Subject: Cycloidal joint reducer for our mid-size robot arm

Hello,

We make drive units for industrial robot arms and need a cycloidal joint reducer, without its motor, to sit between our cast arm and the next link. We would build about 6,000 a year. We have our own turning, milling, hardening and plain grinding lines, and the volume can pay for dedicated tooling. It is a middle-priced product: cost matters, but not ahead of accuracy.

The ratio is 81. The output must give 784 N m at 15 rpm for 6,000 hours, and survive an emergency stop of 3,920 N m. The reducer also carries the link: 2,156 N m of tilting moment and 7,840 N of thrust. Backlash at the output must stay under 1.5 arcmin. Please keep it within 250 mm across, 95 mm high and 16 kg dry.

These neighbours are fixed:
- Arm and motor adapter: 190 mm bores, one on each side of the mounting flange, and sixteen M8 bolts on a 204 mm circle. The adapter seals on an AS568-263 O-ring.
- Link: 160 mm bore. Twelve M8 bolts sit on a 140 mm circle in three equal groups, at 9 and 21 degrees either side of each group's centre line. Six M10 bolts sit on a 108 mm circle, at 10 degrees either side of the same lines. A 6 mm dowel sits on one of the lines, at 42 mm radius.
- Motor: its pinion comes in along the centre from the adapter side. It has 16 teeth, module 1.75, 20 degrees, profile shift +0.5, and is 33.25 mm over the tips.

The arm works indoors, in any position. Our link and adapter close the two ends, and we fill the grease. No grease may escape between the fixed and turning parts. Cables run outside the joint. The motor has its own brake; please tell us what torque it must supply.

Regards,
Drive unit purchasing

**Design reasoning**

## What the joint has to carry

At 15 rpm and ratio 81 the pinion turns at 1,215 rpm. Without losses it needs 784 / 81 = 9.7 N m; at an assumed efficiency of 0.8, about 12 N m. The gearing can be driven backward, and a brake of just 9.7 N m could balance the arm's load but not stop its fall. The motor's brake must therefore supply at least 1.5 x 9.7, or about 15 N m, also when warm and worn.

Three cases set the sizes:
- Rated torque for 6,000 h sets bearing life.
- The 3,920 N m stop sets static strength.
- The tilting moment and thrust set the main bearings.

Backlash sets the fits. At 42 mm radius, 0.01 mm of play is 0.01 / 42 rad, or 0.8 arcmin, more than half the allowance.

## Splitting the ratio of 81

With the case fixed and the crank carrier as output, the ratio is 1 + (gear teeth / pinion teeth) x pins. The two stages must therefore multiply to 80.

| Option | Result |
|---|---|
| One cycloid stage, about 80 pins | Pitch on a 153 mm circle is 6.0 mm; 6 mm pins leave no wall between their seats |
| 4:1 gears, 20 pins | 64-tooth gears at 70 mm centres reach beyond the 190 mm bores |
| 2:1 gears, 40 pins | 32-tooth gears at 42 mm centres; pin pitch 12 mm. Chosen |

The gears take a profile shift of -0.5 against the pinion's +0.5, so the centre distance stays at (16 + 32) x 1.75 / 2 = 42 mm. The 48 teeth divide by three, so three gears can mesh while all point the same way. They sit in pockets in the output face, using height that the link's threads need anyway.

## Three cranks and two discs

The eccentricity is 1.5 mm. It must stay below 76.5 / 40 = 1.91 mm, or the lobe curve loops over itself. Two discs run half a turn apart, each with 39 lobes.

At the stop, each disc passes 1,960 x 39 / 40 = 1,911 N m to the cranks:
- Torque share: 1,911 / (3 x 0.042) = 15.2 kN per eccentric.
- Share of the pins' reaction: about 11.7 kN, an estimate from summing the pins.
- Peak, when the two line up: 26.9 kN.

Two cranks would see 40 kN each, and one disc would double the load on three. The chosen caged set has 18 rollers, 5 x 9.8 mm, between a 26 mm eccentric and a 36 mm disc bore. It is rated at 30.5 kN static, so three cranks and two discs hold only if they share the load almost equally. That share must still be worked out from the tolerances.

Each crank runs in two 30203 tapered bearings. Both discs' torque loads add up there, and the opposed pin loads form a couple over about 31 mm between pressure points: 15.2 + 11.7 x 11 / 31 = 19.4 kN per bearing. The gear overhangs the upper bearing: its tooth load of 1.14 kN adds 1.14 x 49.5 / 31 = 1.8 kN there, which makes 21.2 kN.

## Carrying the link without a separate bearing

Two 140 x 176 x 15 mm angular contact bearings flank the discs, 37 mm apart. Back to back, their 40 degree contact lines meet the axis 37 + 158 x tan 40 = 170 mm apart, which gives 2,156 / 0.170 = 12.7 kN each. Face to face, the span falls to 96 mm and the load rises to 22.5 kN. Back to back wins. A ground shim sets the preload. The outer rings also stop the pins endwise, and the inner rings stop the discs.

## Joining the carrier through moving discs

The carrier has an output half and a hold flange, joined by three posts on the output half. The disc windows leave 2 mm round each post for an orbit of 1.5 mm.

About half the stop torque, 1,960 N m, crosses the joint. Six M10 class 12.9 screws at 73 N m give about 36.5 kN each. With friction of 0.15 at 52 mm radius they hold 1,710 N m. Three 8 mm taper pins take the rest and return the halves to the position in which they were bored. Even alone, the pins would see 1,960 / (3 x 0.038) = 17.2 kN each, or 320 MPa in shear. The tilting load on the lower main bearing adds up to 12.7 / 3 = 4.2 kN, which makes 400 MPa. The pins are bought hardened, and their supplier must confirm a shear strength above that.

## Where the backlash is spent

- Splines: 0.02 / 6.25 / 40 rad = 0.28 arcmin.
- Spur gears: 0.08 / 28 / 40 rad = 0.25 arcmin. The pinion's own tooth thinning comes on top.
- Lobes, pins and rollers: 0.39 arcmin, an estimate.

The total is 0.92 arcmin. One hundredth of play at the crank bearings' cups would bring it to 1.7, so the cups are a light press fit. Pins, roller sets and gears are picked by size grade.

## Materials and how each piece is made

| Piece | Material | Process | What it asks of the shape |
|---|---|---|---|
| Case | Ductile iron | Sand cast, turned, grooves broached in one stroke, seats ground | Bearing seats wider than the grooves, so the broach runs through |
| Output shaft, hold flange | C45 | Forged, machined, then pinned and finished as a pair | Wheel relief at the shoulders |
| Cycloid discs | 16MnCr5 | Forged, machined, carburised, ground; lobes form ground outside | Plain through bores as the datum |
| Crankshafts | 16MnCr5 | Cold forged, turned, milled, carburised, ground | Centre holes, wheel relief |
| Spur gears | 16MnCr5 | Turned, broached, hobbed, carburised | Teeth open at both ends |
| Ring pins | 100Cr6 | Cropped from wire, hardened, ground | Plain cylinder |
| Washers, shims | Spring steel | Stamped from hardened strip, ground | Flat rings |

Bearings, roller sets, seal, circlips, screws, lock washers and taper pins are bought. The main bearings, roller sets and 8 mm wide seal are special sections. There are no cables or hoses; the pinion fills the centre.

## Building it, and opening it again

1. Fit circlips, cups and the first main bearing's inner ring to the output shaft, then the case, with the outer ring already pressed in, over it.
2. Build discs, roller sets, cranks, washers and cones as a pack, with a fixture holding the cranks in phase.
3. Lower the pack over the posts. The lobe tips swing to 76.5 mm radius and clear the case's bore, 77 mm in radius; then the forty pins slide in.
4. Press the second outer ring into the case, fit the hold flange with its shim and inner ring, drive the taper pins and tighten the screws.
5. Press in the last cups, then fit the shims that leave the cranks no end play, and last their circlips.
6. Fit the seal, then the gears. One shallow spline tooth lets each gear on in one position only.

For service, the gears lift out from the output face. The taper pins have M5 threads for a puller.

## Check against the brief

| Target | Verdict |
|---|---|
| Ratio 81 | Met: 1 + 2 x 40 |
| 250 mm across, 95 mm high | Met: 222 and 84 mm |
| 16 kg dry | Met by estimate, about 13 kg |
| 784 N m at 15 rpm, 6,000 h | To be tested. At 600 rpm that is 216 million turns. With a mean load of about 4.1 kN the roller sets need 4.1 x 216^0.3 = 21 kN dynamic rating and have 26.9; the upper tapered bearings, at about 3.5 kN with the gear's load, need 18, which the chosen make must offer. Main bearing life awaits its maker; fatigue of gear teeth, lobes and crankshafts is still to be calculated |
| 3,920 N m stop | Not yet met. Roller sets have 1.13 in hand; the tapered bearings are the weak spot and need a higher static rating before release |
| Tilting moment and thrust | To be tested: 12.7 kN per bearing from tilting, with 7.84 kN thrust added; the maker has yet to give a static rating |
| Backlash 1.5 arcmin | To be tested: 0.92 calculated, before the pinion's share |
| Interfaces | Met: pilots, bolt circles, dowel, O-ring groove and pinion |
| Grease kept in | To be tested: 160 x 180 x 8 mm lip seal |
| 6,000 a year, middle price | Not costed; needs prices for the special bearings, seal, lobe grinding and tooling |

The trade-offs are these:
- Static ratings for a 30203 run from about 19 to 22 kN, so it would have to be bought at the top of that range, and even 22 kN leaves almost nothing over the 21.2 kN of a stop. This stays open: the cranks need a stronger bearing, such as a wider one, with journals and seats to suit.
- The discs depend on an outside gear grinder and would bind without that step.
- The carrier halves stay a numbered pair.
- The link's bolts must be tightened to about 23 kN each for M8 and 36.5 kN for M10. At a friction of 0.15 they then hold (12 x 23 x 0.070 + 6 x 36.5 x 0.054) x 0.15 = 4.7 kN m. The arm's sixteen M8 bolts, also at 23 kN, hold 16 x 23 x 0.102 x 0.15 = 5.6 kN m.

The model still lacks both the motor's brake of at least 15 N m and these tensions in the link's and arm's bolts.

design.py (build123d, millimetres) builds the pieces and their assembly, and ends with product, the parts list, where each made piece names the folder of its shop programs. Its other words: bodies: what moves as one, the first standing still; joins: how the copies of a body hold; joints: a tree, each at 0 in the pose drawn; flexible: thin and springy; loops: pins that close a linkage; couples: gears, screws, belts and cables; order: each copy with the way it comes from, and how far; show: about six seconds of the product at work; stands: false if it is held, hung or bolted down; mounted: what a wall, door or bench holds; part_of: the larger machine; carries: the load of its use; yearly: how many are made in a year; spec: the ratings, loads, sizes and flows of such a product; tolerances: datums, sizes and fits that matter, by piece.

FILE: design.py
"""RV cycloidal joint reducer, size 80E, ratio 81: 784 N m at 15 rpm."""
import cmath
import math

from build123d import *


# Cycloid stage
PINS, PIN_D, PIN_CIRCLE = 40, 6, 153
LOBES = PINS - 1
THROW = 1.5  # eccentricity
LOBE_PHASE = 90 / LOBES  # a quarter pitch off the bores: the same disc, turned over, runs half a turn later
CIRCLE_RELIEF, PIN_RELIEF = 0.05, -0.032  # lobe correction: close on the flanks, room for grease at tips and roots
CRANKS, CRANK_R = 3, 42
MID_Z, STAGE_W = 37, 11  # the plane between the discs; the width of one eccentric
END_PLAY = 0.1
BAND_LO, BAND_HI = MID_Z - STAGE_W, MID_Z + STAGE_W
DISC_W = STAGE_W - END_PLAY
PIN_L, PIN_CHAMFER = 2 * DISC_W, 0.3
LOBE_LEAD, ECCENTRIC_LEAD = 0.4, 0.7  # lead-ins for the ring pins and for the rollers
CENTRE_D, DISC_CENTRE_D = 36, 37  # the motor's pinion passes through both
EDGE, LEAD_IN, MOUTH = 0.5, 1, 0.2  # chamfers: edges, bearing seats, holes
RELIEF_W, CRANK_RELIEF_W, RELIEF_DEPTH = 2, 0.9, 0.2  # run-out for the grinding wheel at a shoulder
POINT, REAM = 118, 0.2  # a drill's point, and what a reamer takes after it

# Fits. Form and position come from the last cuts: lobes form ground on the raceways, pin grooves broached in one stroke, carrier bored as a pair.
# Size is set at assembly: ring pins, roller sets and spur gears are picked by grade to suit the measured case, discs and crankshafts.
# Backlash at the output: lobes, pins and rollers 0.39, splines 0.28, spur teeth 0.25, together 0.92 arcmin.
PIN_PLAY, ROLLER_PLAY = 0.003, 0.002  # on the diameter
SPLINE_PLAY = 0.02  # along the pitch circle
CONE_TIGHT, MAIN_TIGHT, SEAL_TIGHT = 0.02, 0.04, 0.35  # interference under a cone, at both rings of a main bearing, round the seal
CUP_TIGHT, CUP_POSITION = 0.02, 0.02  # a cup's seat is 40 M6, as any play there is backlash; the zone of its axis
DOWEL_TIGHT = 0.01  # a taper pin is driven 0.5 past its first touch

# Bought bearings and seal
MAIN_BORE, MAIN_D, MAIN_W = 140, 176, 15  # a thin section that bearing makers grind for reducers, outside the ISO series
BALLS, BALL_D = 44, 9.525
TAPER_BORE, TAPER_D, TAPER_W, CONE_W, CUP_W = 17, 40, 13.25, 12, 11  # ISO 355, 30203
ROLLERS, ROLLER_D, ROLLER_L, ROLLER_CORNER = 18, 5, 9.8, 0.3  # a high-capacity set of ISO 3096 needles
CAGE_BORE, CAGE_D, CAGE_T, CAGE_CLAW = 27, 35, 0.5, 1.5  # pressed steel
ECCENTRIC_D = 26
DISC_BORE = ECCENTRIC_D + 2 * ROLLER_D
ECCENTRIC_RACE_D, JOURNAL_D, INNER_SEAT_D = ECCENTRIC_D - ROLLER_PLAY, TAPER_BORE + CONE_TIGHT, MAIN_BORE + MAIN_TIGHT
CUP_SEAT_D = TAPER_D - CUP_TIGHT
RACE_PLAY = 0.01  # inside the ball and tapered bearings; in the built unit the shims take it up
SEAL_D, SEAL_SUNK = 180, 0.5
SEAL_W = 8  # a narrow section, outside DIN 3760
SEAL_DENTS, SEAL_DENT_R, SEAL_DENT, SEAL_TURN = 24, 86, (2.8, 1.4, 0.7), 14  # moulding marks in its face
LIP_GRIP = 0.3  # the sprung lip is this much under the shaft's radius

# Case
FLANGE_D, FLANGE_LO, FLANGE_HI = 222, 21, 36
PILOT_D, PILOT_HI = 190, 46  # h7 pilot for the arm and for the motor adapter
BODY_D, CASE_HI = 189, 72
CASE_LO = 7
BAND_D = 154  # clears the lobe tips
ORING_ROOT, ORING_LO, ORING_W = 184.4, 11, 4.7  # groove for the user's AS568-263 O-ring
BOLTS, BOLT_CIRCLE, BOLT_HOLE = 16, 204, 9
JACK_THREAD = 8
SEAT_D = MAIN_D - MAIN_TIGHT
SEAL_Z = CASE_HI - SEAL_SUNK - SEAL_W
CASE_TURN = 18.25  # where the jacking holes and the first ring pin stand

# Output shaft
OUTPUT_D, OUTPUT_Z = 160, 84  # h7 pilot for the driven link
SHOULDER_Z = BAND_HI + MAIN_W
DISC_GAP = 1
SHAFT_LO, POST_Z = BAND_HI + DISC_GAP, BAND_LO - DISC_GAP
POCKET_D, RECESS_D, FLOOR_Z, POCKET_EDGE = 69, 52, 66.5, 0.3
LANDS = [(k + 0.5) * 360 / CRANKS for k in range(CRANKS)]
OUTER_CIRCLE, OUTER_ANGLES, OUTER_THREAD = 140, (-21, -9, 9, 21), 8
INNER_CIRCLE, INNER_ANGLES, INNER_THREAD = 108, (-10, 10), 10
OUTER_DEPTHS, INNER_DEPTHS = (13, 16.5), (18, 22.5)  # thread, drill
LOCATOR_R, LOCATOR_D = 42, 6
LOCATOR_DEPTHS = (8, 10)  # reamed, drilled
TAP_DRILL = {5: 4.2, 8: 6.8, 10: 8.5}
PITCH = {5: 0.8, 8: 1.25, 10: 1.5}
POST_IN, POST_OUT, POST_HALF, POST_CORNER = 30, 61, 22, 6
WINDOW_GAP = THROW + 0.5
CARRIER_TURN = 90

# Hold flange and what joins it to the posts
HOLD_D = 152
SHIM_T = 1  # picked from ground grades, to preload the main bearings and leave the cranks no end play
HOLD_SHOULDER = BAND_LO - MAIN_W - SHIM_T
SCREW_R, SCREW_ANGLES, SCREW_D, SCREW_L = 52, (-11, 11), 10, 30
SCREW_HOLE, SCREW_SINK_D, SCREW_SINK = 11, 17.5, 12
LOCK_BORE, LOCK_D, LOCK_T = 10.5, 16, 1.5  # ribbed lock washer for M10
SCREW_Z = SCREW_SINK - LOCK_T
SCREW_DEPTHS = (19, 23.5)  # thread, drill
DOWEL_R, DOWEL_D, DOWEL_L, DOWEL_Z, DOWEL_TAPER = 38, 8, 30, 8, 1 / 50  # ISO 8736
DOWEL_DRILL, DOWEL_DEPTHS, DOWEL_ACCESS = 7.8, (15, 18), 9  # tapered, drilled; the way in
PULLER_D, PULLER_DEPTHS = 5, (8, 12)  # the taper pin's thread for a puller: thread, drill
PRELOAD_SHIM_D, SLIP = 151, 0.2
CRANK_SHIM_BORE = 33

# Crankshaft and spur gear
MODULE, TEETH, SHIFT, BACKLASH, PRESSURE_ANGLE = 1.75, 32, -0.5, 0.08, 20
PINION_TEETH = 16  # the pinion comes with the motor and isn't fitted
RATIO = 1 + TEETH / PINION_TEETH * PINS
GEAR_D = MODULE * (TEETH + 2 + 2 * SHIFT)
GEAR_Z, GEAR_W, GEAR_BEVEL = 67.5, 7, (4, 1)
ROOT_FILLET, ROOT_LAND = 0.7, 0.7
HUB_W, HUB_D, HUB_MOUTH = 5.5, 26, 29
SPLINE_D, SPLINE_TEETH, SPLINE_MODULE = 15, 10, 1.25
SPLINE_ANGLE, SPLINE_SHIFT = 30, 0.45  # involute flanks of DIN 5480 15 x 1.25 x 10
SPLINE_FORM_D = 12.6  # inside it the root is one arc: the gaps are end milled, as a hob has no room to run out
SPLINE_BORE, SPLINE_TIP_GAP = 12.7, 0.1
MASTER_AT, MASTER_R = 4.5 * 360 / SPLINE_TEETH, 6.9  # one tooth, under the circlip's eye, is cut down to a flat: a gear goes on one way only
WASHER_D, WASHER_T = 32, 1
CONE_Z = STAGE_W + WASHER_T  # from here on, heights on the crankshaft count from the plane between its eccentrics
CUP_Z = CONE_Z + TAPER_W
JOURNAL_END = CONE_Z + CONE_W + EDGE
HUB_Z = GEAR_Z - MID_Z
CENTRE_HOLE = (1.6, 3.35, 3.5)  # DIN 332 A: pilot, mouth, depth
CLIP_T, CLIP_GROOVE_D, CLIP_GROOVE_W, CLIP_MARGIN = 1, 14.3, 1.1, 1.2  # DIN 471, 15
SPLINE_END, CRANK_TOP = HUB_Z - SPLINE_TIP_GAP, HUB_Z + HUB_W + CLIP_GROOVE_W + CLIP_MARGIN
RING_T, RING_GROOVE_D, RING_GROOVE_W = 1.75, 42.5, 1.85  # DIN 472, 40
UPPER_RING_Z, LOWER_RING_Z = MID_Z + CUP_Z, MID_Z - CUP_Z - SHIM_T - RING_T
UPPER_GROOVE_Z, LOWER_GROOVE_Z = UPPER_RING_Z + RING_T - RING_GROOVE_W, LOWER_RING_Z  # each bore circlip bears on its groove's outer flank
CRANK_TURN = (PINS * CASE_TURN - LOBES * (CARRIER_TURN + LOBE_PHASE)) % 360  # where the upper eccentrics point

# Ratings, in N m and N; ARM is where a side load makes the tilting moment
RATED_TORQUE, SHOCK_TORQUE, TILTING_MOMENT, THRUST, ARM = 784, 3920, 2156, 7840, 200

ON_FLOOR = (Align.CENTER, Align.CENTER, Align.MIN)


def polar(r, degrees):
    return r * math.cos(math.radians(degrees)), r * math.sin(math.radians(degrees))


def on_lands(r, angles=(0,)):
    """Places at the radius r on each of the three lands between the cranks."""
    return [polar(r, land + a) for land in LANDS for a in angles]


CRANK_AT = [polar(CRANK_R, k * 360 / CRANKS) for k in range(CRANKS)]
LOCATOR_AT = polar(LOCATOR_R, LANDS[-1])


def chamfered(corners):
    """The outline through corners (r, z); a third number chamfers that corner."""
    points = []
    for k, (r, z, *size) in enumerate(corners):
        ends = (corners[k - 1], corners[(k + 1) % len(corners)])
        points += [tuple(v + (w - v) * size[0] / math.dist((r, z), end[:2]) for v, w in zip((r, z), end)) for end in ends] if size else [(r, z)]
    return points


def section(corners):
    """Half the section of a turned shape, to revolve about z."""
    with BuildSketch(Plane.XZ) as sketch:
        with BuildLine():
            Polyline(chamfered(corners), close=True)
        make_face()
    return sketch.sketch


def groove(seat_d, root_d, z, width):
    """The section of a groove that runs from z up, in a shaft or in a bore."""
    mouth = seat_d / 2 + math.copysign(EDGE, seat_d - root_d)
    return section([(root_d / 2, z), (mouth, z), (mouth, z + width), (root_d / 2, z + width)])


def blind_hole(d, drill, depths):
    """A tapped or reamed hole that goes down from z = 0, with its countersink and drill point."""
    tip = depths[1] + drill / 2 / math.tan(math.radians(POINT / 2))
    with BuildPart() as hole:
        revolve(section([(0, 0), (d / 2 + MOUTH, 0), (d / 2, -MOUTH), (d / 2, -depths[0]), (drill / 2, -depths[0]), (drill / 2, -depths[1]), (0, -tip)]), Axis.Z)
    return hole.part


def dowel_radius(z):
    """Of a taper pin's hole, at the height z."""
    return (DOWEL_D - DOWEL_TIGHT + (DOWEL_Z + DOWEL_L - z) * DOWEL_TAPER) / 2


def post_outline(grow=0):
    """The three posts, rounded sectors; grown, they are the windows of a disc."""
    with BuildSketch() as post:
        Circle(POST_OUT)
        Circle(POST_IN, mode=Mode.SUBTRACT)
        Polygon((0, 0), polar(2 * POST_OUT, -POST_HALF), polar(2 * POST_OUT, POST_HALF), align=None, mode=Mode.INTERSECT)
        fillet(post.vertices(), POST_CORNER)
        if grow:
            offset(amount=grow)
    with BuildSketch() as posts:
        with PolarLocations(0, CRANKS, start_angle=LANDS[0]):
            add(post.sketch)
    return posts.sketch


def lobe_point(degrees, inset=0):
    """The disc's edge, counted from a root: the path of a pin's centre, offset by the pin's radius."""
    t = math.radians(degrees)
    arm, throw = (PIN_CIRCLE / 2 - CIRCLE_RELIEF) * cmath.exp(1j * t), THROW * cmath.exp(1j * PINS * t)
    normal = arm - PINS * throw
    point = (arm - throw - (PIN_D / 2 + PIN_RELIEF + inset) * normal / abs(normal)) * cmath.exp(1j * math.radians(LOBE_PHASE))
    return point.real, point.imag


def lobe_outline(inset=0):
    pitch, steps = 360 / LOBES, 24
    with BuildSketch() as outline:
        with BuildLine():
            for k in range(LOBES):
                Spline([lobe_point(pitch * (k + (1 - math.cos(math.pi * i / steps)) / 2), inset) for i in range(steps + 1)])
        make_face()
    return outline.sketch


def involute(module, teeth, shift, angle, backlash, low, high):
    """Points on the upper flank of a tooth gap that lies toward +x, from the radius low (or the base circle) to high."""
    alpha = math.radians(angle)
    base = module * teeth / 2 * math.cos(alpha)
    tooth = (math.pi / 2 + 2 * shift * math.tan(alpha) - backlash / module) / teeth + math.tan(alpha) - alpha
    first, last = (math.acos(min(base / r, 1)) for r in (low, high))
    rolls = [first + (last - first) * k / 6 for k in range(7)]
    return [polar(base / math.cos(a), 180 / teeth - math.degrees(tooth - math.tan(a) + a)) for a in rolls]


def tooth_gaps():
    """The gaps between a spur gear's involute teeth; a tooth points along +x."""
    root = GEAR_D / 2 - 2.25 * MODULE
    flank = involute(MODULE, TEETH, SHIFT, PRESSURE_ANGLE, BACKLASH, root, GEAR_D / 2 + EDGE)
    with BuildSketch() as gap:
        with BuildLine():
            Spline(flank)
            Line(flank[0], (root + ROOT_FILLET, ROOT_FILLET + ROOT_LAND / 2))
            RadiusArc((root + ROOT_FILLET, ROOT_FILLET + ROOT_LAND / 2), (root, ROOT_LAND / 2), -ROOT_FILLET)
            Line((root, ROOT_LAND / 2), (root, 0))
            Line(flank[-1], (flank[-1][0], 0))
            mirror(about=Plane.XZ)
        make_face()
    with BuildSketch() as gaps:
        with PolarLocations(0, TEETH, start_angle=180 / TEETH):
            add(gap.sketch)
    return gaps.sketch


CASE_SECTION = [
    (SEAT_D / 2, CASE_LO, LEAD_IN), (PILOT_D / 2, CASE_LO, LEAD_IN),
    (PILOT_D / 2, FLANGE_LO), (FLANGE_D / 2, FLANGE_LO, EDGE), (FLANGE_D / 2, FLANGE_HI, EDGE), (PILOT_D / 2, FLANGE_HI),
    (PILOT_D / 2, PILOT_HI - EDGE), (BODY_D / 2, PILOT_HI), (BODY_D / 2, CASE_HI, EDGE),
    (SEAL_D / 2, CASE_HI, EDGE), (SEAL_D / 2, SEAL_Z), (SEAT_D / 2, SEAL_Z, EDGE), (SEAT_D / 2, BAND_HI),
    (BAND_D / 2, BAND_HI), (BAND_D / 2, BAND_LO), (SEAT_D / 2, BAND_LO)]


def pin_grooves():
    """The forty grooves, joined through the bore of the band."""
    with BuildSketch() as grooves:
        Circle(BAND_D / 2 - EDGE)
        with PolarLocations(PIN_CIRCLE / 2, PINS):
            Circle(PIN_D / 2)
    return grooves.sketch


def make_case():
    """The fixed ring: bolt flange, two bearing seats, and between them the band that holds the ring pins."""
    with BuildPart() as case:
        revolve(section(CASE_SECTION), Axis.Z)
        revolve(groove(PILOT_D, ORING_ROOT, ORING_LO, ORING_W), Axis.Z, mode=Mode.SUBTRACT)
        for z in (BAND_LO - RELIEF_W, BAND_HI):
            revolve(groove(MAIN_D, MAIN_D + 2 * RELIEF_DEPTH, z, RELIEF_W), Axis.Z, mode=Mode.SUBTRACT)
        extrude(Plane.XY.offset(BAND_LO) * pin_grooves(), BAND_HI - BAND_LO, dir=(0, 0, 1), mode=Mode.SUBTRACT)
        with PolarLocations(PIN_CIRCLE / 2, PINS):  # lead-ins for the pins
            with Locations((0, 0, BAND_LO), Location((0, 0, BAND_HI), (180, 0, 0))):
                Cone(PIN_D / 2 + EDGE, PIN_D / 2 - EDGE, 2 * EDGE, align=ON_FLOOR, mode=Mode.SUBTRACT)
        with Locations((0, 0, FLANGE_HI)):
            with PolarLocations(BOLT_CIRCLE / 2, BOLTS, start_angle=180 / BOLTS):
                CounterSinkHole(BOLT_HOLE / 2, BOLT_HOLE / 2 + MOUTH, FLANGE_HI, 90)
            with PolarLocations(BOLT_CIRCLE / 2, 2):
                CounterSinkHole(JACK_THREAD / 2, JACK_THREAD / 2 + MOUTH, FLANGE_HI, 90)
    return case.part


SHAFT_SECTION = [
    (CENTRE_D / 2, SHAFT_LO, EDGE), (INNER_SEAT_D / 2, SHAFT_LO, LEAD_IN), (INNER_SEAT_D / 2, SHOULDER_Z),
    (OUTPUT_D / 2, SHOULDER_Z, EDGE), (OUTPUT_D / 2, OUTPUT_Z, LEAD_IN),
    (RECESS_D / 2, OUTPUT_Z, POCKET_EDGE), (RECESS_D / 2, FLOOR_Z), (CENTRE_D / 2, FLOOR_Z)]


def cup_bore(low, high, groove_z):
    """The seat of a tapered bearing's cup, M6, with its circlip groove and a lead-in at both ends."""
    r = CUP_SEAT_D / 2
    with BuildPart() as bore:
        revolve(section([(0, low), (r + EDGE, low), (r, low + EDGE), (r, high - EDGE), (r + EDGE, high), (0, high)]), Axis.Z)
        revolve(groove(CUP_SEAT_D, RING_GROOVE_D, groove_z, RING_GROOVE_W), Axis.Z)
    return bore.part


def make_output_shaft():
    """The output face with its gear pockets, and the three posts that reach through the discs."""
    with BuildPart() as shaft:
        revolve(section(SHAFT_SECTION), Axis.Z)
        revolve(groove(MAIN_BORE, MAIN_BORE - 2 * RELIEF_DEPTH, SHOULDER_Z - RELIEF_W, RELIEF_W), Axis.Z, mode=Mode.SUBTRACT)
        extrude(Plane.XY.offset(POST_Z) * post_outline(), SHAFT_LO - POST_Z, dir=(0, 0, 1))
        with Locations(CRANK_AT):
            with Locations((0, 0, FLOOR_Z)):
                Cylinder(POCKET_D / 2, OUTPUT_Z - FLOOR_Z, align=ON_FLOOR, mode=Mode.SUBTRACT)
            with Locations((0, 0, OUTPUT_Z - POCKET_EDGE)):
                Cone(POCKET_D / 2, POCKET_D / 2 + POCKET_EDGE, POCKET_EDGE, align=ON_FLOOR, mode=Mode.SUBTRACT)
        seat = cup_bore(SHAFT_LO, FLOOR_Z, UPPER_GROOVE_Z)
        with Locations(CRANK_AT):
            add(seat, mode=Mode.SUBTRACT)
        for places, hole in ((on_lands(OUTER_CIRCLE / 2, OUTER_ANGLES), blind_hole(OUTER_THREAD, TAP_DRILL[OUTER_THREAD], OUTER_DEPTHS)),
                             (on_lands(INNER_CIRCLE / 2, INNER_ANGLES), blind_hole(INNER_THREAD, TAP_DRILL[INNER_THREAD], INNER_DEPTHS)),
                             ([LOCATOR_AT], blind_hole(LOCATOR_D, LOCATOR_D - REAM, LOCATOR_DEPTHS))):
            with Locations([(x, y, OUTPUT_Z) for x, y in places]):
                add(hole, mode=Mode.SUBTRACT)
        screw_hole = blind_hole(SCREW_D, TAP_DRILL[SCREW_D], SCREW_DEPTHS)
        with Locations([(x, y, POST_Z) for x, y in on_lands(SCREW_R, SCREW_ANGLES)]):
            add(screw_hole, rotation=(180, 0, 0), mode=Mode.SUBTRACT)
        taper_end, drill_end = (POST_Z + depth for depth in DOWEL_DEPTHS)
        dowel_hole = revolve(section([(0, POST_Z), (dowel_radius(POST_Z), POST_Z), (dowel_radius(taper_end), taper_end), (DOWEL_DRILL / 2, taper_end), (DOWEL_DRILL / 2, drill_end),
                                      (0, drill_end + DOWEL_DRILL / 2 / math.tan(math.radians(POINT / 2)))]), Axis.Z, mode=Mode.PRIVATE)
        with Locations(on_lands(DOWEL_R)):
            add(dowel_hole, mode=Mode.SUBTRACT)
    return shaft.part


HOLD_SECTION = [
    (CENTRE_D / 2, 0, EDGE), (HOLD_D / 2, 0, LEAD_IN), (HOLD_D / 2, HOLD_SHOULDER, EDGE),
    (INNER_SEAT_D / 2, HOLD_SHOULDER), (INNER_SEAT_D / 2, POST_Z, LEAD_IN), (CENTRE_D / 2, POST_Z, EDGE)]


def make_hold_flange():
    """The carrier's other half; it preloads the main bearings. Pin tapers, main seats and cup seats are finished with it screwed to its own output shaft."""
    with BuildPart() as flange:
        revolve(section(HOLD_SECTION), Axis.Z)
        revolve(groove(MAIN_BORE, MAIN_BORE - 2 * RELIEF_DEPTH, HOLD_SHOULDER, RELIEF_W), Axis.Z, mode=Mode.SUBTRACT)
        seat = cup_bore(0, POST_Z, LOWER_GROOVE_Z)
        with Locations(CRANK_AT):
            add(seat, mode=Mode.SUBTRACT)
        with Locations([Location((x, y, 0), (180, 0, 0)) for x, y in on_lands(SCREW_R, SCREW_ANGLES)]):
            CounterBoreHole(SCREW_HOLE / 2, SCREW_SINK_D / 2, SCREW_SINK)
        dowel_hole = revolve(section([(0, 0), (DOWEL_ACCESS / 2, 0), (DOWEL_ACCESS / 2, DOWEL_Z), (dowel_radius(DOWEL_Z), DOWEL_Z), (dowel_radius(POST_Z), POST_Z), (0, POST_Z)]),
                             Axis.Z, mode=Mode.PRIVATE)
        with Locations(on_lands(DOWEL_R)):
            add(dowel_hole, mode=Mode.SUBTRACT)
        mouths = flange.edges().filter_by(GeomType.CIRCLE).group_by(Axis.Z)[0]
        chamfer(mouths.filter_by(lambda edge: edge.radius < CENTRE_D / 2), EDGE)
    return flange.part


def make_cycloid_disc():
    """Its three bores are the outer raceways of the roller sets; after hardening, a gear grinding shop form grinds the lobes true to them."""
    lobes, edge, half = lobe_outline(), lobe_outline(LOBE_LEAD), DISC_W / 2
    with BuildPart() as disc:
        loft([Plane.XY.offset(z) * outline for z, outline in ((-half, edge), (LOBE_LEAD - half, lobes), (half - LOBE_LEAD, lobes), (half, edge))], ruled=True)
        Hole(DISC_CENTRE_D / 2)
        with Locations(CRANK_AT):
            Hole(DISC_BORE / 2)
        chamfer(disc.edges().filter_by(GeomType.CIRCLE), EDGE)
        extrude(post_outline(WINDOW_GAP), DISC_W, both=True, mode=Mode.SUBTRACT)
    return disc.part


def make_ring_pin():
    with BuildPart() as pin:
        Cylinder((PIN_D - PIN_PLAY) / 2, PIN_L)
        chamfer(pin.edges().filter_by(GeomType.CIRCLE), PIN_CHAMFER)
    return pin.part


CLIP_GROOVES = (HUB_Z - CLIP_GROOVE_W, HUB_Z + HUB_W)


def spline_flank(play=0):
    return involute(SPLINE_MODULE, SPLINE_TEETH, SPLINE_SHIFT, SPLINE_ANGLE, -play, SPLINE_FORM_D / 2, SPLINE_D / 2 + MOUTH)


def spline_gap(play=0):
    """One gap of the crankshaft's spline, toward +x; less its play, it is a tooth of the gear's bore."""
    flank = spline_flank(play)
    (x, y), (top, half) = flank[0], flank[-1]
    with BuildSketch() as gap:
        with BuildLine():
            side = Spline(flank)
            mirror(about=Plane.XZ)
            TangentArc((x, y), (x, -y), tangent=-(side % 0))
            Polyline((top, half), (top + EDGE, half), (top + EDGE, -half), (top, -half))
        make_face()
    return gap.sketch


def master_flat(gap=0):
    """What lies beyond the flat of the master tooth."""
    with BuildSketch() as flat:
        with PolarLocations(MASTER_R + gap, 1, MASTER_AT):
            Rectangle(SPLINE_MODULE, math.pi * SPLINE_MODULE, align=(Align.MIN, Align.CENTER))
    return flat.sketch


def spline_bore():
    tooth, master = spline_gap(SPLINE_PLAY), master_flat(SPLINE_TIP_GAP)
    with BuildSketch() as bore:
        Circle(SPLINE_D / 2 + SPLINE_TIP_GAP)
        with PolarLocations(0, SPLINE_TEETH):
            add(tooth, mode=Mode.SUBTRACT)
        add(master, mode=Mode.SUBTRACT)
        Circle(SPLINE_FORM_D / 2)
    return bore.sketch


def make_crankshaft():
    """Two journals, two opposed eccentrics and the spline, one gap of which is in line with the upper eccentric."""
    journal, race_r, (pilot, mouth, depth) = JOURNAL_D / 2, ECCENTRIC_RACE_D / 2, CENTRE_HOLE
    gap, master = spline_gap(), master_flat()
    with BuildPart() as crank:
        revolve(section([(0, -JOURNAL_END), (journal, -JOURNAL_END, EDGE), (journal, JOURNAL_END, EDGE), (SPLINE_D / 2, JOURNAL_END), (SPLINE_D / 2, CRANK_TOP, EDGE), (0, CRANK_TOP)]), Axis.Z)
        eccentric = revolve(section([(0, 0), (race_r, 0), (race_r, STAGE_W, ECCENTRIC_LEAD), (0, STAGE_W)]), Axis.Z, mode=Mode.PRIVATE)
        with Locations((THROW, 0, 0), Location((-THROW, 0, 0), (0, 180, 0))):
            add(eccentric)
        with BuildSketch(Plane.XY.offset(SPLINE_END)):
            with PolarLocations(0, SPLINE_TEETH):
                add(gap)
            add(master)
        extrude(amount=CRANK_TOP - SPLINE_END, dir=(0, 0, 1), mode=Mode.SUBTRACT)
        for z in CLIP_GROOVES:
            revolve(groove(SPLINE_D, CLIP_GROOVE_D, z, CLIP_GROOVE_W), Axis.Z, mode=Mode.SUBTRACT)
        for z in (STAGE_W, -STAGE_W - CRANK_RELIEF_W):
            revolve(groove(TAPER_BORE, TAPER_BORE - 2 * RELIEF_DEPTH, z, CRANK_RELIEF_W), Axis.Z, mode=Mode.SUBTRACT)
        with Locations((0, 0, CRANK_TOP), Location((0, 0, -JOURNAL_END), (180, 0, 0))):
            CounterSinkHole(pilot / 2, mouth / 2, depth, 60)
    return crank.part


GEAR_SECTION = [
    (SPLINE_BORE / 2, 0, LEAD_IN), (GEAR_D / 2, 0, EDGE), (GEAR_D / 2, GEAR_W - GEAR_BEVEL[1]), (GEAR_D / 2 - GEAR_BEVEL[0], GEAR_W),
    (HUB_MOUTH / 2, GEAR_W), (HUB_D / 2, HUB_W), (SPLINE_BORE / 2, HUB_W)]


def make_spur_gear():
    """A tooth points along +x, like the upper eccentric; the shallow space for the master tooth keeps it so."""
    with BuildPart() as gear:
        revolve(section(GEAR_SECTION), Axis.Z)
        extrude(tooth_gaps(), GEAR_W, dir=(0, 0, 1), mode=Mode.SUBTRACT)
        extrude(spline_bore(), GEAR_W, dir=(0, 0, 1), mode=Mode.SUBTRACT)
    return gear.part


def flat_ring(bore, d, thick):
    with BuildPart() as ring:
        with BuildSketch():
            Circle(d / 2)
            Circle(bore / 2, mode=Mode.SUBTRACT)
        extrude(amount=thick)
    return ring.part


def make_thrust_washer():
    return flat_ring(TAPER_BORE + SLIP, WASHER_D, WASHER_T)


def make_crank_shim():
    return flat_ring(CRANK_SHIM_BORE, TAPER_D - SLIP, SHIM_T)


def make_preload_shim():
    return flat_ring(MAIN_BORE + 2 * SLIP, PRELOAD_SHIM_D, SHIM_T)


# Bought parts, with their insides
# A main bearing has the side that faces the pins at z = 0; its rings also stop the pins and discs endwise.
BALL_R, BALL_Z = (MAIN_BORE + MAIN_D) / 4, MAIN_W / 2


def make_main_outer_ring():
    with BuildPart() as ring:
        revolve(section([(BAND_D / 2, 0), (MAIN_D / 2, 0, EDGE), (MAIN_D / 2, MAIN_W, EDGE), (BALL_R + 5, MAIN_W), (BALL_R + 4.5, BALL_Z), (BALL_R, BALL_Z), (BALL_R, 2), (BAND_D / 2, 2)]), Axis.Z)
        with Locations((0, 0, BALL_Z)):
            Torus(BALL_R, BALL_D / 2 + RACE_PLAY, mode=Mode.SUBTRACT)
    return ring.part


def make_main_inner_ring():
    """With its balls and their cage."""
    with BuildPart() as ring:
        revolve(section([(MAIN_BORE / 2, 0, EDGE), (BALL_R - 3.5, 0), (BALL_R - 3.5, BALL_Z), (BALL_R - 1.5, BALL_Z + 3), (BALL_R - 1.5, MAIN_W), (MAIN_BORE / 2, MAIN_W, EDGE)]), Axis.Z)
        with Locations((0, 0, BALL_Z)):
            Torus(BALL_R, BALL_D / 2 - 0.1, mode=Mode.SUBTRACT)
            with PolarLocations(BALL_R, BALLS):
                Sphere(BALL_D / 2)
        revolve(section([(BALL_R - 2.5, BALL_Z - 2), (BALL_R - 1.5, BALL_Z - 2.5), (BALL_R + 2.5, BALL_Z + 2), (BALL_R + 1.5, BALL_Z + 2.5)]), Axis.Z)
    return ring.part


# A tapered bearing has the back of its cone at z = 0; the races meet on the axis at APEX.
TAPER_ROLLERS, CUP_ANGLE, CONE_ANGLE, APEX = 14, 13, 9, 80


def race(angle, z):
    return (APEX - z) * math.tan(math.radians(angle)), z


def make_taper_cup():
    with BuildPart() as cup:
        revolve(section([race(CUP_ANGLE, TAPER_W - CUP_W), (TAPER_D / 2, TAPER_W - CUP_W, EDGE), (TAPER_D / 2, TAPER_W, EDGE), race(CUP_ANGLE, TAPER_W)]), Axis.Z)
    return cup.part


def make_taper_cone():
    """With its rollers and their cage."""
    lean, spread = (CUP_ANGLE + CONE_ANGLE) / 2, math.tan(math.radians(CUP_ANGLE - CONE_ANGLE) / 2)
    low, length, seat = 2.5, 8, 0.1
    reach = (APEX - low) / math.cos(math.radians(lean))
    with BuildPart() as cone:
        revolve(section([(TAPER_BORE / 2, 0, EDGE), (13.5, 0), (13.5, 1.8), race(CONE_ANGLE + seat, 1.8), race(CONE_ANGLE + seat, CONE_W), (TAPER_BORE / 2, CONE_W, EDGE)]), Axis.Z)
        with PolarLocations(race(lean, low)[0], TAPER_ROLLERS):
            with Locations(Location((0, 0, low), (0, -lean, 0))):
                Cone(reach * spread - RACE_PLAY, (reach - length) * spread - RACE_PLAY, length, align=ON_FLOOR)
        revolve(section([race(lean + 0.3, low - EDGE), race(lean + 0.9, low - EDGE), race(lean + 0.9, CONE_W - EDGE), race(lean + 0.3, CONE_W - EDGE)]), Axis.Z)
    return cone.part


def make_roller_set():
    """The cage's bars lie outside the pitch circle, so the rollers stand close; claws on its flanges keep them in until the eccentric enters."""
    inside, outside, half = CAGE_BORE / 2, CAGE_D / 2, DISC_W / 2
    with BuildPart() as roller:
        Cylinder(ROLLER_D / 2, ROLLER_L)
        chamfer(roller.edges().filter_by(GeomType.CIRCLE), ROLLER_CORNER)
    with BuildPart() as rollers:
        revolve(section([(inside, -half), (outside, -half), (outside, half), (inside, half)]), Axis.Z)
        Cylinder(outside - CAGE_T, 2 * (half - CAGE_CLAW), mode=Mode.SUBTRACT)
        revolve(section([(inside + CAGE_T, CAGE_T - half), (outside - CAGE_T, CAGE_T - half), (outside - CAGE_T, half - CAGE_T), (inside + CAGE_T, half - CAGE_T)]), Axis.Z, mode=Mode.SUBTRACT)
        with PolarLocations((ECCENTRIC_D + ROLLER_D) / 2, ROLLERS):
            add(roller.part)
    return rollers.part


def make_lip_seal():
    """Rubber over a steel shell: the dust lip on top, the main lip with its garter spring below."""
    r, out = OUTPUT_D / 2, (SEAL_D + SEAL_TIGHT) / 2
    with BuildPart() as seal:
        revolve(section([(out - 1.8, 0), (out, 0, EDGE), (out, SEAL_W, 0.3), (out - 1.2, SEAL_W), (out - 1.6, SEAL_W - 0.4), (out - 2, SEAL_W - 0.2), (r + 4, SEAL_W - 0.2), (r + 3.2, SEAL_W - 1),
                         (r + 2.4, SEAL_W - 0.6), (r + 1.6, SEAL_W - 1.2), (r + 0.4, SEAL_W - 0.2), (r, SEAL_W - 0.6), (r + 1.3, SEAL_W - 2.6), (r + 1.3, 4), (r - LIP_GRIP, 2.2), (r - LIP_GRIP, 1.9), (r + 1, 0.8), (r + 3, 0.8),
                         (r + 2.6, 3.5), (r + 2.8, SEAL_W - 2.2), (out - 1.8, SEAL_W - 2.2)]), Axis.Z)
        with Locations((0, 0, 2.3)):
            Torus(r + 3, 0.9)
        with BuildSketch(Plane.XY.offset(SEAL_W)):
            with PolarLocations(SEAL_DENT_R, SEAL_DENTS):
                Rectangle(*SEAL_DENT[:2])
        extrude(amount=-SEAL_DENT[2], mode=Mode.SUBTRACT)
    return seal.part


def make_gear_circlip():
    r, back, shift, lug, half, eye_r, blend = CLIP_GROOVE_D / 2, 2.2, 0.5, 4, 27, 9.7, 2.5
    with BuildPart() as clip:
        with BuildSketch() as outline:
            with Locations((shift, 0)):
                Circle(r + back - shift)
            Polygon((0, 0), polar(SPLINE_D, 180 - half), polar(SPLINE_D, 180 + half), align=None, mode=Mode.SUBTRACT)
            with PolarLocations(eye_r - 1, 2, 180 - half, 4 * half):
                RectangleRounded(lug + 2, lug, 0.6)
            fillet([outline.vertices().sort_by_distance((*polar(r + back, side * (180 - 1.5 * half)), 0))[0] for side in (1, -1)], blend)  # the lugs blend into the ring
            with PolarLocations(eye_r, 2, 180 - half, 4 * half):
                Circle(0.85, mode=Mode.SUBTRACT)
            Circle(r, mode=Mode.SUBTRACT)
        extrude(amount=CLIP_T)
    return clip.part


def make_bore_circlip():
    r, back, shift, lug, half = RING_GROOVE_D / 2, 3.9, 0.8, 5.8, 20
    with BuildPart() as clip:
        with BuildSketch():
            Circle(r)
            with Locations((-shift, 0)):
                Circle(r - back + shift, mode=Mode.SUBTRACT)
            Polygon((0, 0), polar(2 * r, 180 - half), polar(2 * r, 180 + half), align=None, mode=Mode.SUBTRACT)
            with PolarLocations(r - lug / 2 - 0.2, 2, 180 - half, 4 * half):
                Circle(lug / 2)
                Circle(1.25, mode=Mode.SUBTRACT)
        extrude(amount=RING_T)
    return clip.part


def make_carrier_screw():
    with BuildPart() as screw:
        revolve(section([(0, -SCREW_L), (SCREW_D / 2, -SCREW_L, 0.6), (SCREW_D / 2, 0), (8, 0), (8, SCREW_D, 0.9), (0, SCREW_D)]), Axis.Z)
        with BuildSketch(Plane.XY.offset(SCREW_D)):
            RegularPolygon(4, 6, major_radius=False)
        extrude(amount=-5.5, mode=Mode.SUBTRACT)
    return screw.part


def make_lock_washer():
    """As pressed flat by its screw."""
    return flat_ring(LOCK_BORE, LOCK_D, LOCK_T)


def make_taper_pin():
    puller_hole = blind_hole(PULLER_D, TAP_DRILL[PULLER_D], PULLER_DEPTHS)
    with BuildPart() as pin:
        revolve(section([(0, 0), ((DOWEL_D + DOWEL_L * DOWEL_TAPER) / 2, 0, EDGE), (DOWEL_D / 2, DOWEL_L, EDGE), (0, DOWEL_L)]), Axis.Z)
        add(puller_hole, rotation=(180, 0, 0), mode=Mode.SUBTRACT)
    return pin.part

CARRIER, CASE, OVER = Rot(0, 0, CARRIER_TURN), Rot(0, 0, CASE_TURN), Rot(180, 0, 0)
CRANK_AXES = [polar(CRANK_R, CARRIER_TURN + k * 360 / CRANKS) for k in range(CRANKS)]
ORBITS = [polar(THROW, CRANK_TURN), polar(-THROW, CRANK_TURN)]  # centres of the upper and the lower disc
DISC_Z = [MID_Z + STAGE_W / 2, MID_Z - STAGE_W / 2]

if __name__ == "__main__":
    disc, pin, crank, gear = make_cycloid_disc(), make_ring_pin(), make_crankshaft(), make_spur_gear()
    outer, inner, cup, cone, rollers = make_main_outer_ring(), make_main_inner_ring(), make_taper_cup(), make_taper_cone(), make_roller_set()
    washer, shim, clip, ring = make_thrust_washer(), make_crank_shim(), make_gear_circlip(), make_bore_circlip()
    screw, lock, dowel = make_carrier_screw(), make_lock_washer(), make_taper_pin()
    mains = [Pos(0, 0, BAND_HI), Pos(0, 0, BAND_LO) * OVER]
    cranks = [Pos(x, y, MID_Z) * Rot(0, 0, CRANK_TURN) for x, y in CRANK_AXES]
    ends = cranks + [place * OVER for place in cranks]
    bores = [CARRIER * Rot(0, 0, k * 360 / CRANKS) * Pos(CRANK_R, 0, 0) for k in range(CRANKS)]
    assembly = Compound(children=[
        CASE * make_case(),  # Case-1
        *[CASE * Pos(*polar(PIN_CIRCLE / 2, k * 360 / PINS), MID_Z) * pin for k in range(PINS)],  # Ring pin
        Pos(0, 0, SEAL_Z) * Rot(0, 0, SEAL_TURN) * make_lip_seal(),  # Lip seal-1
        *[place * outer for place in mains],  # Main bearing outer ring
        *[place * inner for place in mains],  # Main bearing inner ring
        CARRIER * make_output_shaft(),  # Output shaft-1
        CARRIER * make_hold_flange(),  # Hold flange-1
        Pos(0, 0, HOLD_SHOULDER) * make_preload_shim(),  # Preload shim-1
        *[CARRIER * Pos(x, y, SCREW_Z) * OVER * screw for x, y in on_lands(SCREW_R, SCREW_ANGLES)],  # Carrier screw
        *[CARRIER * Pos(x, y, SCREW_Z) * lock for x, y in on_lands(SCREW_R, SCREW_ANGLES)],  # Lock washer
        *[CARRIER * Pos(x, y, DOWEL_Z) * dowel for x, y in on_lands(DOWEL_R)],  # Taper pin
        Pos(*ORBITS[0], DISC_Z[0]) * CARRIER * disc,  # Cycloid disc-1
        Pos(*ORBITS[1], DISC_Z[1]) * CARRIER * OVER * disc,  # Cycloid disc-2
        *[place * crank for place in cranks],  # Crankshaft
        *[place * Pos(way * THROW, 0, way * STAGE_W / 2) * rollers for way in (1, -1) for place in cranks],  # Roller set
        *[place * Pos(0, 0, STAGE_W) * washer for place in ends],  # Thrust washer
        *[place * Pos(0, 0, CONE_Z) * cone for place in ends],  # Taper bearing cone
        *[place * Pos(0, 0, CONE_Z) * cup for place in ends],  # Taper bearing cup
        *[place * Pos(0, 0, LOWER_RING_Z + RING_T) * shim for place in bores],  # Crank shim
        *[place * Pos(0, 0, z) * ring for z in (UPPER_RING_Z, LOWER_RING_Z) for place in bores],  # Bore circlip
        *[place * Pos(0, 0, HUB_Z) * gear for place in cranks],  # Spur gear
        *[place * Pos(0, 0, z) * clip for z in (HUB_Z + HUB_W, HUB_Z - CLIP_T) for place in cranks],  # Gear circlip
    ])


def copies(name, *numbers):
    return [f"{name}-{n}" for n in numbers]


UP, DOWN = [0, 0, 1], [0, 0, -1]
UPPER, LOWER, SIX = range(1, CRANKS + 1), range(CRANKS + 1, 2 * CRANKS + 1), range(1, 2 * CRANKS + 1)
MAIN_BEARING = f"angular contact ball bearing {MAIN_BORE} x {MAIN_D} x {MAIN_W}, 40 degrees"
TAPER_BEARING = f"tapered roller bearing 30203, {TAPER_BORE} x {TAPER_D} x {TAPER_W}"

product = {
    "name": f"RV cycloidal joint reducer 80E-{RATIO:.0f}",
    "yearly": 6000,
    "part_of": "industrial robot arm",
    "pieces": {
        "Case": {"folder": "case", "material": "ductile iron", "finish": "steel"},  # bare iron, machined bright all over
        "Output shaft": {"folder": "output_shaft", "material": "steel C45", "finish": "steel"},
        "Hold flange": {"folder": "hold_flange", "material": "steel C45", "finish": "steel"},
        "Cycloid disc": {"folder": "cycloid_disc", "material": "case-hardening steel 16MnCr5", "finish": "steel"},
        "Crankshaft": {"folder": "crankshaft", "material": "case-hardening steel 16MnCr5", "finish": "steel"},
        "Spur gear": {"folder": "spur_gear", "material": "case-hardening steel 16MnCr5", "finish": "steel"},
        "Ring pin": {"folder": "ring_pin", "material": "bearing steel 100Cr6", "finish": "steel"},
        "Thrust washer": {"folder": "thrust_washer", "material": "spring steel", "finish": "steel"},
        "Crank shim": {"folder": "crank_shim", "material": "spring steel", "finish": "steel"},
        "Preload shim": {"folder": "preload_shim", "material": "spring steel", "finish": "steel"},
        "Main bearing outer ring": {"bought": MAIN_BEARING, "material": "bearing steel 100Cr6", "finish": "steel"},
        "Main bearing inner ring": {"bought": MAIN_BEARING, "material": "bearing steel 100Cr6", "finish": "steel"},
        "Taper bearing cup": {"bought": TAPER_BEARING, "material": "bearing steel 100Cr6", "finish": "steel"},
        "Taper bearing cone": {"bought": TAPER_BEARING, "material": "bearing steel 100Cr6", "finish": "steel"},
        "Roller set": {"bought": f"needle roller and cage bearing K {ECCENTRIC_D} x {DISC_BORE} x {STAGE_W}, {ROLLERS} rollers, C 26.9 kN, C0 30.5 kN", "material": "bearing steel 100Cr6", "finish": "steel"},
        "Lip seal": {"bought": f"rotary shaft lip seal TC {OUTPUT_D} x {SEAL_D} x {SEAL_W}, NBR", "material": "rubber NBR", "finish": "black rubber", "grams": 60},
        "Gear circlip": {"bought": "circlip DIN 471 15 x 1", "material": "spring steel", "finish": "steel", "flexible": True},
        "Bore circlip": {"bought": "circlip DIN 472 40 x 1.75", "material": "spring steel", "finish": "blackened steel", "flexible": True},
        "Carrier screw": {"bought": f"ISO4762 M{SCREW_D}x{SCREW_L}", "finish": "blackened steel"},  # class 12.9, 73 N m
        "Lock washer": {"bought": f"ribbed lock washer {LOCK_BORE} x {LOCK_D} x {LOCK_T}", "material": "spring steel", "finish": "blackened steel"},
        "Taper pin": {"bought": f"taper pin ISO 8736 {DOWEL_D} x {DOWEL_L}, hardened", "material": "steel", "finish": "steel",
                      "threads": [{"male": False, "d": PULLER_D, "pitch": PITCH[PULLER_D], "from": [0, 0, 0], "to": [0, 0, PULLER_DEPTHS[0]]}]},
    },
    # No motor, brake, encoder, cable or board belongs to the reducer. The three cranks keep each other in phase through the discs.
    # Ring pins turn in their grooves, and balls, rollers and cages run at speeds of their own; each is listed with the piece that it rides on
    "bodies": {
        "case": ["Case-1"],
        "carrier": ["Output shaft-1", "Hold flange-1", "Preload shim-1", *copies("Main bearing inner ring", 1, 2), *copies("Carrier screw", *SIX), *copies("Lock washer", *SIX),
                    *copies("Taper pin", *UPPER), *copies("Taper bearing cup", *SIX), *copies("Bore circlip", *SIX), *copies("Crank shim", *UPPER)],
        **{f"crank {k}": [f"Crankshaft-{k}", f"Spur gear-{k}", *(c for name in ("Roller set", "Thrust washer", "Taper bearing cone", "Gear circlip") for c in copies(name, k, k + CRANKS))] for k in UPPER},
        "upper disc": ["Cycloid disc-1"],
        "lower disc": ["Cycloid disc-2"],
    },
    "joins": [
        ["Lip seal-1", "Case-1", "press"],
        *[[f"Main bearing outer ring-{k}", "Case-1", "press"] for k in (1, 2)],
        ["Main bearing inner ring-1", "Output shaft-1", "press"],
        ["Main bearing inner ring-2", "Hold flange-1", "press"],
        *[[f"Taper pin-{k}", half, "press"] for k in UPPER for half in ("Output shaft-1", "Hold flange-1")],
        *[[f"Taper bearing cone-{n}", f"Crankshaft-{k}", "press"] for k in UPPER for n in (k, k + CRANKS)],
        *[[f"Taper bearing cup-{k}", "Output shaft-1" if k in UPPER else "Hold flange-1", "press"] for k in SIX],
        *[[f"Gear circlip-{n}", f"Crankshaft-{k}", "snap"] for k in UPPER for n in (k, k + CRANKS)],
        *[[f"Bore circlip-{k}", "Output shaft-1" if k in UPPER else "Hold flange-1", "snap"] for k in SIX],
    ],
    # The three cup seats are placed as a pattern, from the face where the carrier halves meet and from the main bearing's seat.
    "tolerances": {half: {"datums": [[*polar(SCREW_R, LANDS[0]), POST_Z], [INNER_SEAT_D / 2, 0, z]],
                          "features": [{"at": [*at, z], "d": CUP_SEAT_D, "size": "H6", "position": CUP_POSITION} for at in CRANK_AT]}
                   for half, z in (("Output shaft", MID_Z + CUP_Z - CUP_W / 2), ("Hold flange", MID_Z - CUP_Z + CUP_W / 2))},
    "joints": [
        {"name": "Output", "type": "hinge", "on": "case", "moves": "carrier", "at": [0, 0, MID_Z], "axis": UP},
        *[{"name": f"crank {k}", "type": "hinge", "on": "carrier", "moves": f"crank {k}", "at": [*at, MID_Z], "axis": UP} for k, at in zip(UPPER, CRANK_AXES)],
        *[{"name": name, "type": "hinge", "on": "crank 1", "moves": name, "at": [CRANK_AXES[0][0] + x, CRANK_AXES[0][1] + y, z], "axis": UP}
          for name, (x, y), z in zip(("upper disc", "lower disc"), ORBITS, DISC_Z)],
    ],
    "loops": [{"between": [name, f"crank {k}"], "at": [CRANK_AXES[k - 1][0] + x, CRANK_AXES[k - 1][1] + y, z], "axis": UP}
              for name, (x, y), z in zip(("upper disc", "lower disc"), ORBITS, DISC_Z) for k in UPPER[1:]],
    # Each turn of the cranks rolls the discs back by one pin pitch, and the cranks take the carrier with them.
    "couples": [{"follows": "output", "drive": "crank 1", "ratio": -1 / PINS, "between": ["Cycloid disc-1", "Ring pin-1"]}],  # both discs bear on all the pins in turn
    "order": [
        {"put": ["Output shaft-1"]},  # it keeps the hold flange that it was bored with, on the same posts
        {"put": copies("Bore circlip", *UPPER), "from": UP, "travel": 30},
        {"put": copies("Taper bearing cup", *UPPER), "from": DOWN, "travel": 45},
        {"put": ["Main bearing inner ring-1", "Main bearing outer ring-1"], "from": DOWN, "travel": 45},
        {"put": ["Case-1"], "from": DOWN, "travel": 55},
        {"group": "disc pack", "steps": [
            {"put": ["Cycloid disc-2"]},
            {"put": copies("Roller set", *LOWER), "from": UP, "travel": 15},
            {"put": copies("Crankshaft", *UPPER), "from": UP, "travel": 30},  # a fixture on the master flats turns all three the same way, and holds them so for the upper disc
            {"put": copies("Roller set", *UPPER), "from": UP, "travel": 45},
            {"put": ["Cycloid disc-1"], "from": UP, "travel": 45},
            {"put": copies("Thrust washer", *UPPER), "from": UP, "travel": 35},
            {"put": copies("Thrust washer", *LOWER), "from": DOWN, "travel": 20},
            *[{"put": [f"Taper bearing cone-{k}"], "from": UP if k in UPPER else DOWN, "travel": 35} for k in SIX]]},
        {"put": ["@disc pack"], "from": DOWN, "travel": 75},
        {"put": copies("Ring pin", *range(1, PINS + 1)), "from": DOWN, "travel": 50},
        {"group": "hold flange", "steps": [
            {"put": ["Hold flange-1"]},
            {"put": ["Preload shim-1"], "from": UP, "travel": 20},
            {"put": ["Main bearing inner ring-2", "Main bearing outer ring-2"], "from": UP, "travel": 20}]},
        {"put": ["@hold flange"], "from": DOWN, "travel": 30},
        {"put": copies("Taper pin", *UPPER), "from": DOWN, "travel": 45},
        {"put": copies("Lock washer", *SIX), "from": DOWN, "travel": 20},
        {"put": copies("Carrier screw", *SIX), "from": DOWN, "travel": 45},
        {"put": copies("Taper bearing cup", *LOWER), "from": DOWN, "travel": 30},
        {"put": copies("Crank shim", *UPPER), "from": DOWN, "travel": 20},
        {"put": copies("Bore circlip", *LOWER), "from": DOWN, "travel": 20},
        {"put": ["Lip seal-1"], "from": UP, "travel": 25},
        {"put": copies("Gear circlip", *LOWER), "from": UP, "travel": 25},
        {"put": copies("Spur gear", *UPPER), "from": UP, "travel": 25},  # the master tooth times each gear to its eccentrics
        {"put": copies("Gear circlip", *UPPER), "from": UP, "travel": 20},
    ],
    "show": [{"move": {"crank 1": -720}, "seconds": 2, "steady": True}, {"move": {"crank 1": -180 * PINS}, "seconds": 4, "steady": True}],
    "stands": False,
    "mounted": ["Case-1"],
    "carries": [{"on": ["Output shaft-1"], "newtons": THRUST}],
    "spec": {
        "size": [FLANGE_D, FLANGE_D, OUTPUT_Z], "grams": 13000,
        "mates": [["Case-1", f"PCD {BOLT_CIRCLE}"], ["Output shaft-1", f"PCD {OUTER_CIRCLE}"], ["Output shaft-1", f"PCD {INNER_CIRCLE}"]],
        "loads": [{"joint": "output", "newton_metres": SHOCK_TORQUE},
                  {"on": "Output shaft-1", "newtons": TILTING_MOMENT * 1000 / ARM, "way": [1, 0, 0], "at": [0, 0, MID_Z + ARM]}],
        "work": [{"drive": "crank 1", "by": "motor", "out": "output", "travel": 360 / PINS, "newtons": RATED_TORQUE * 1000}],
    },
}
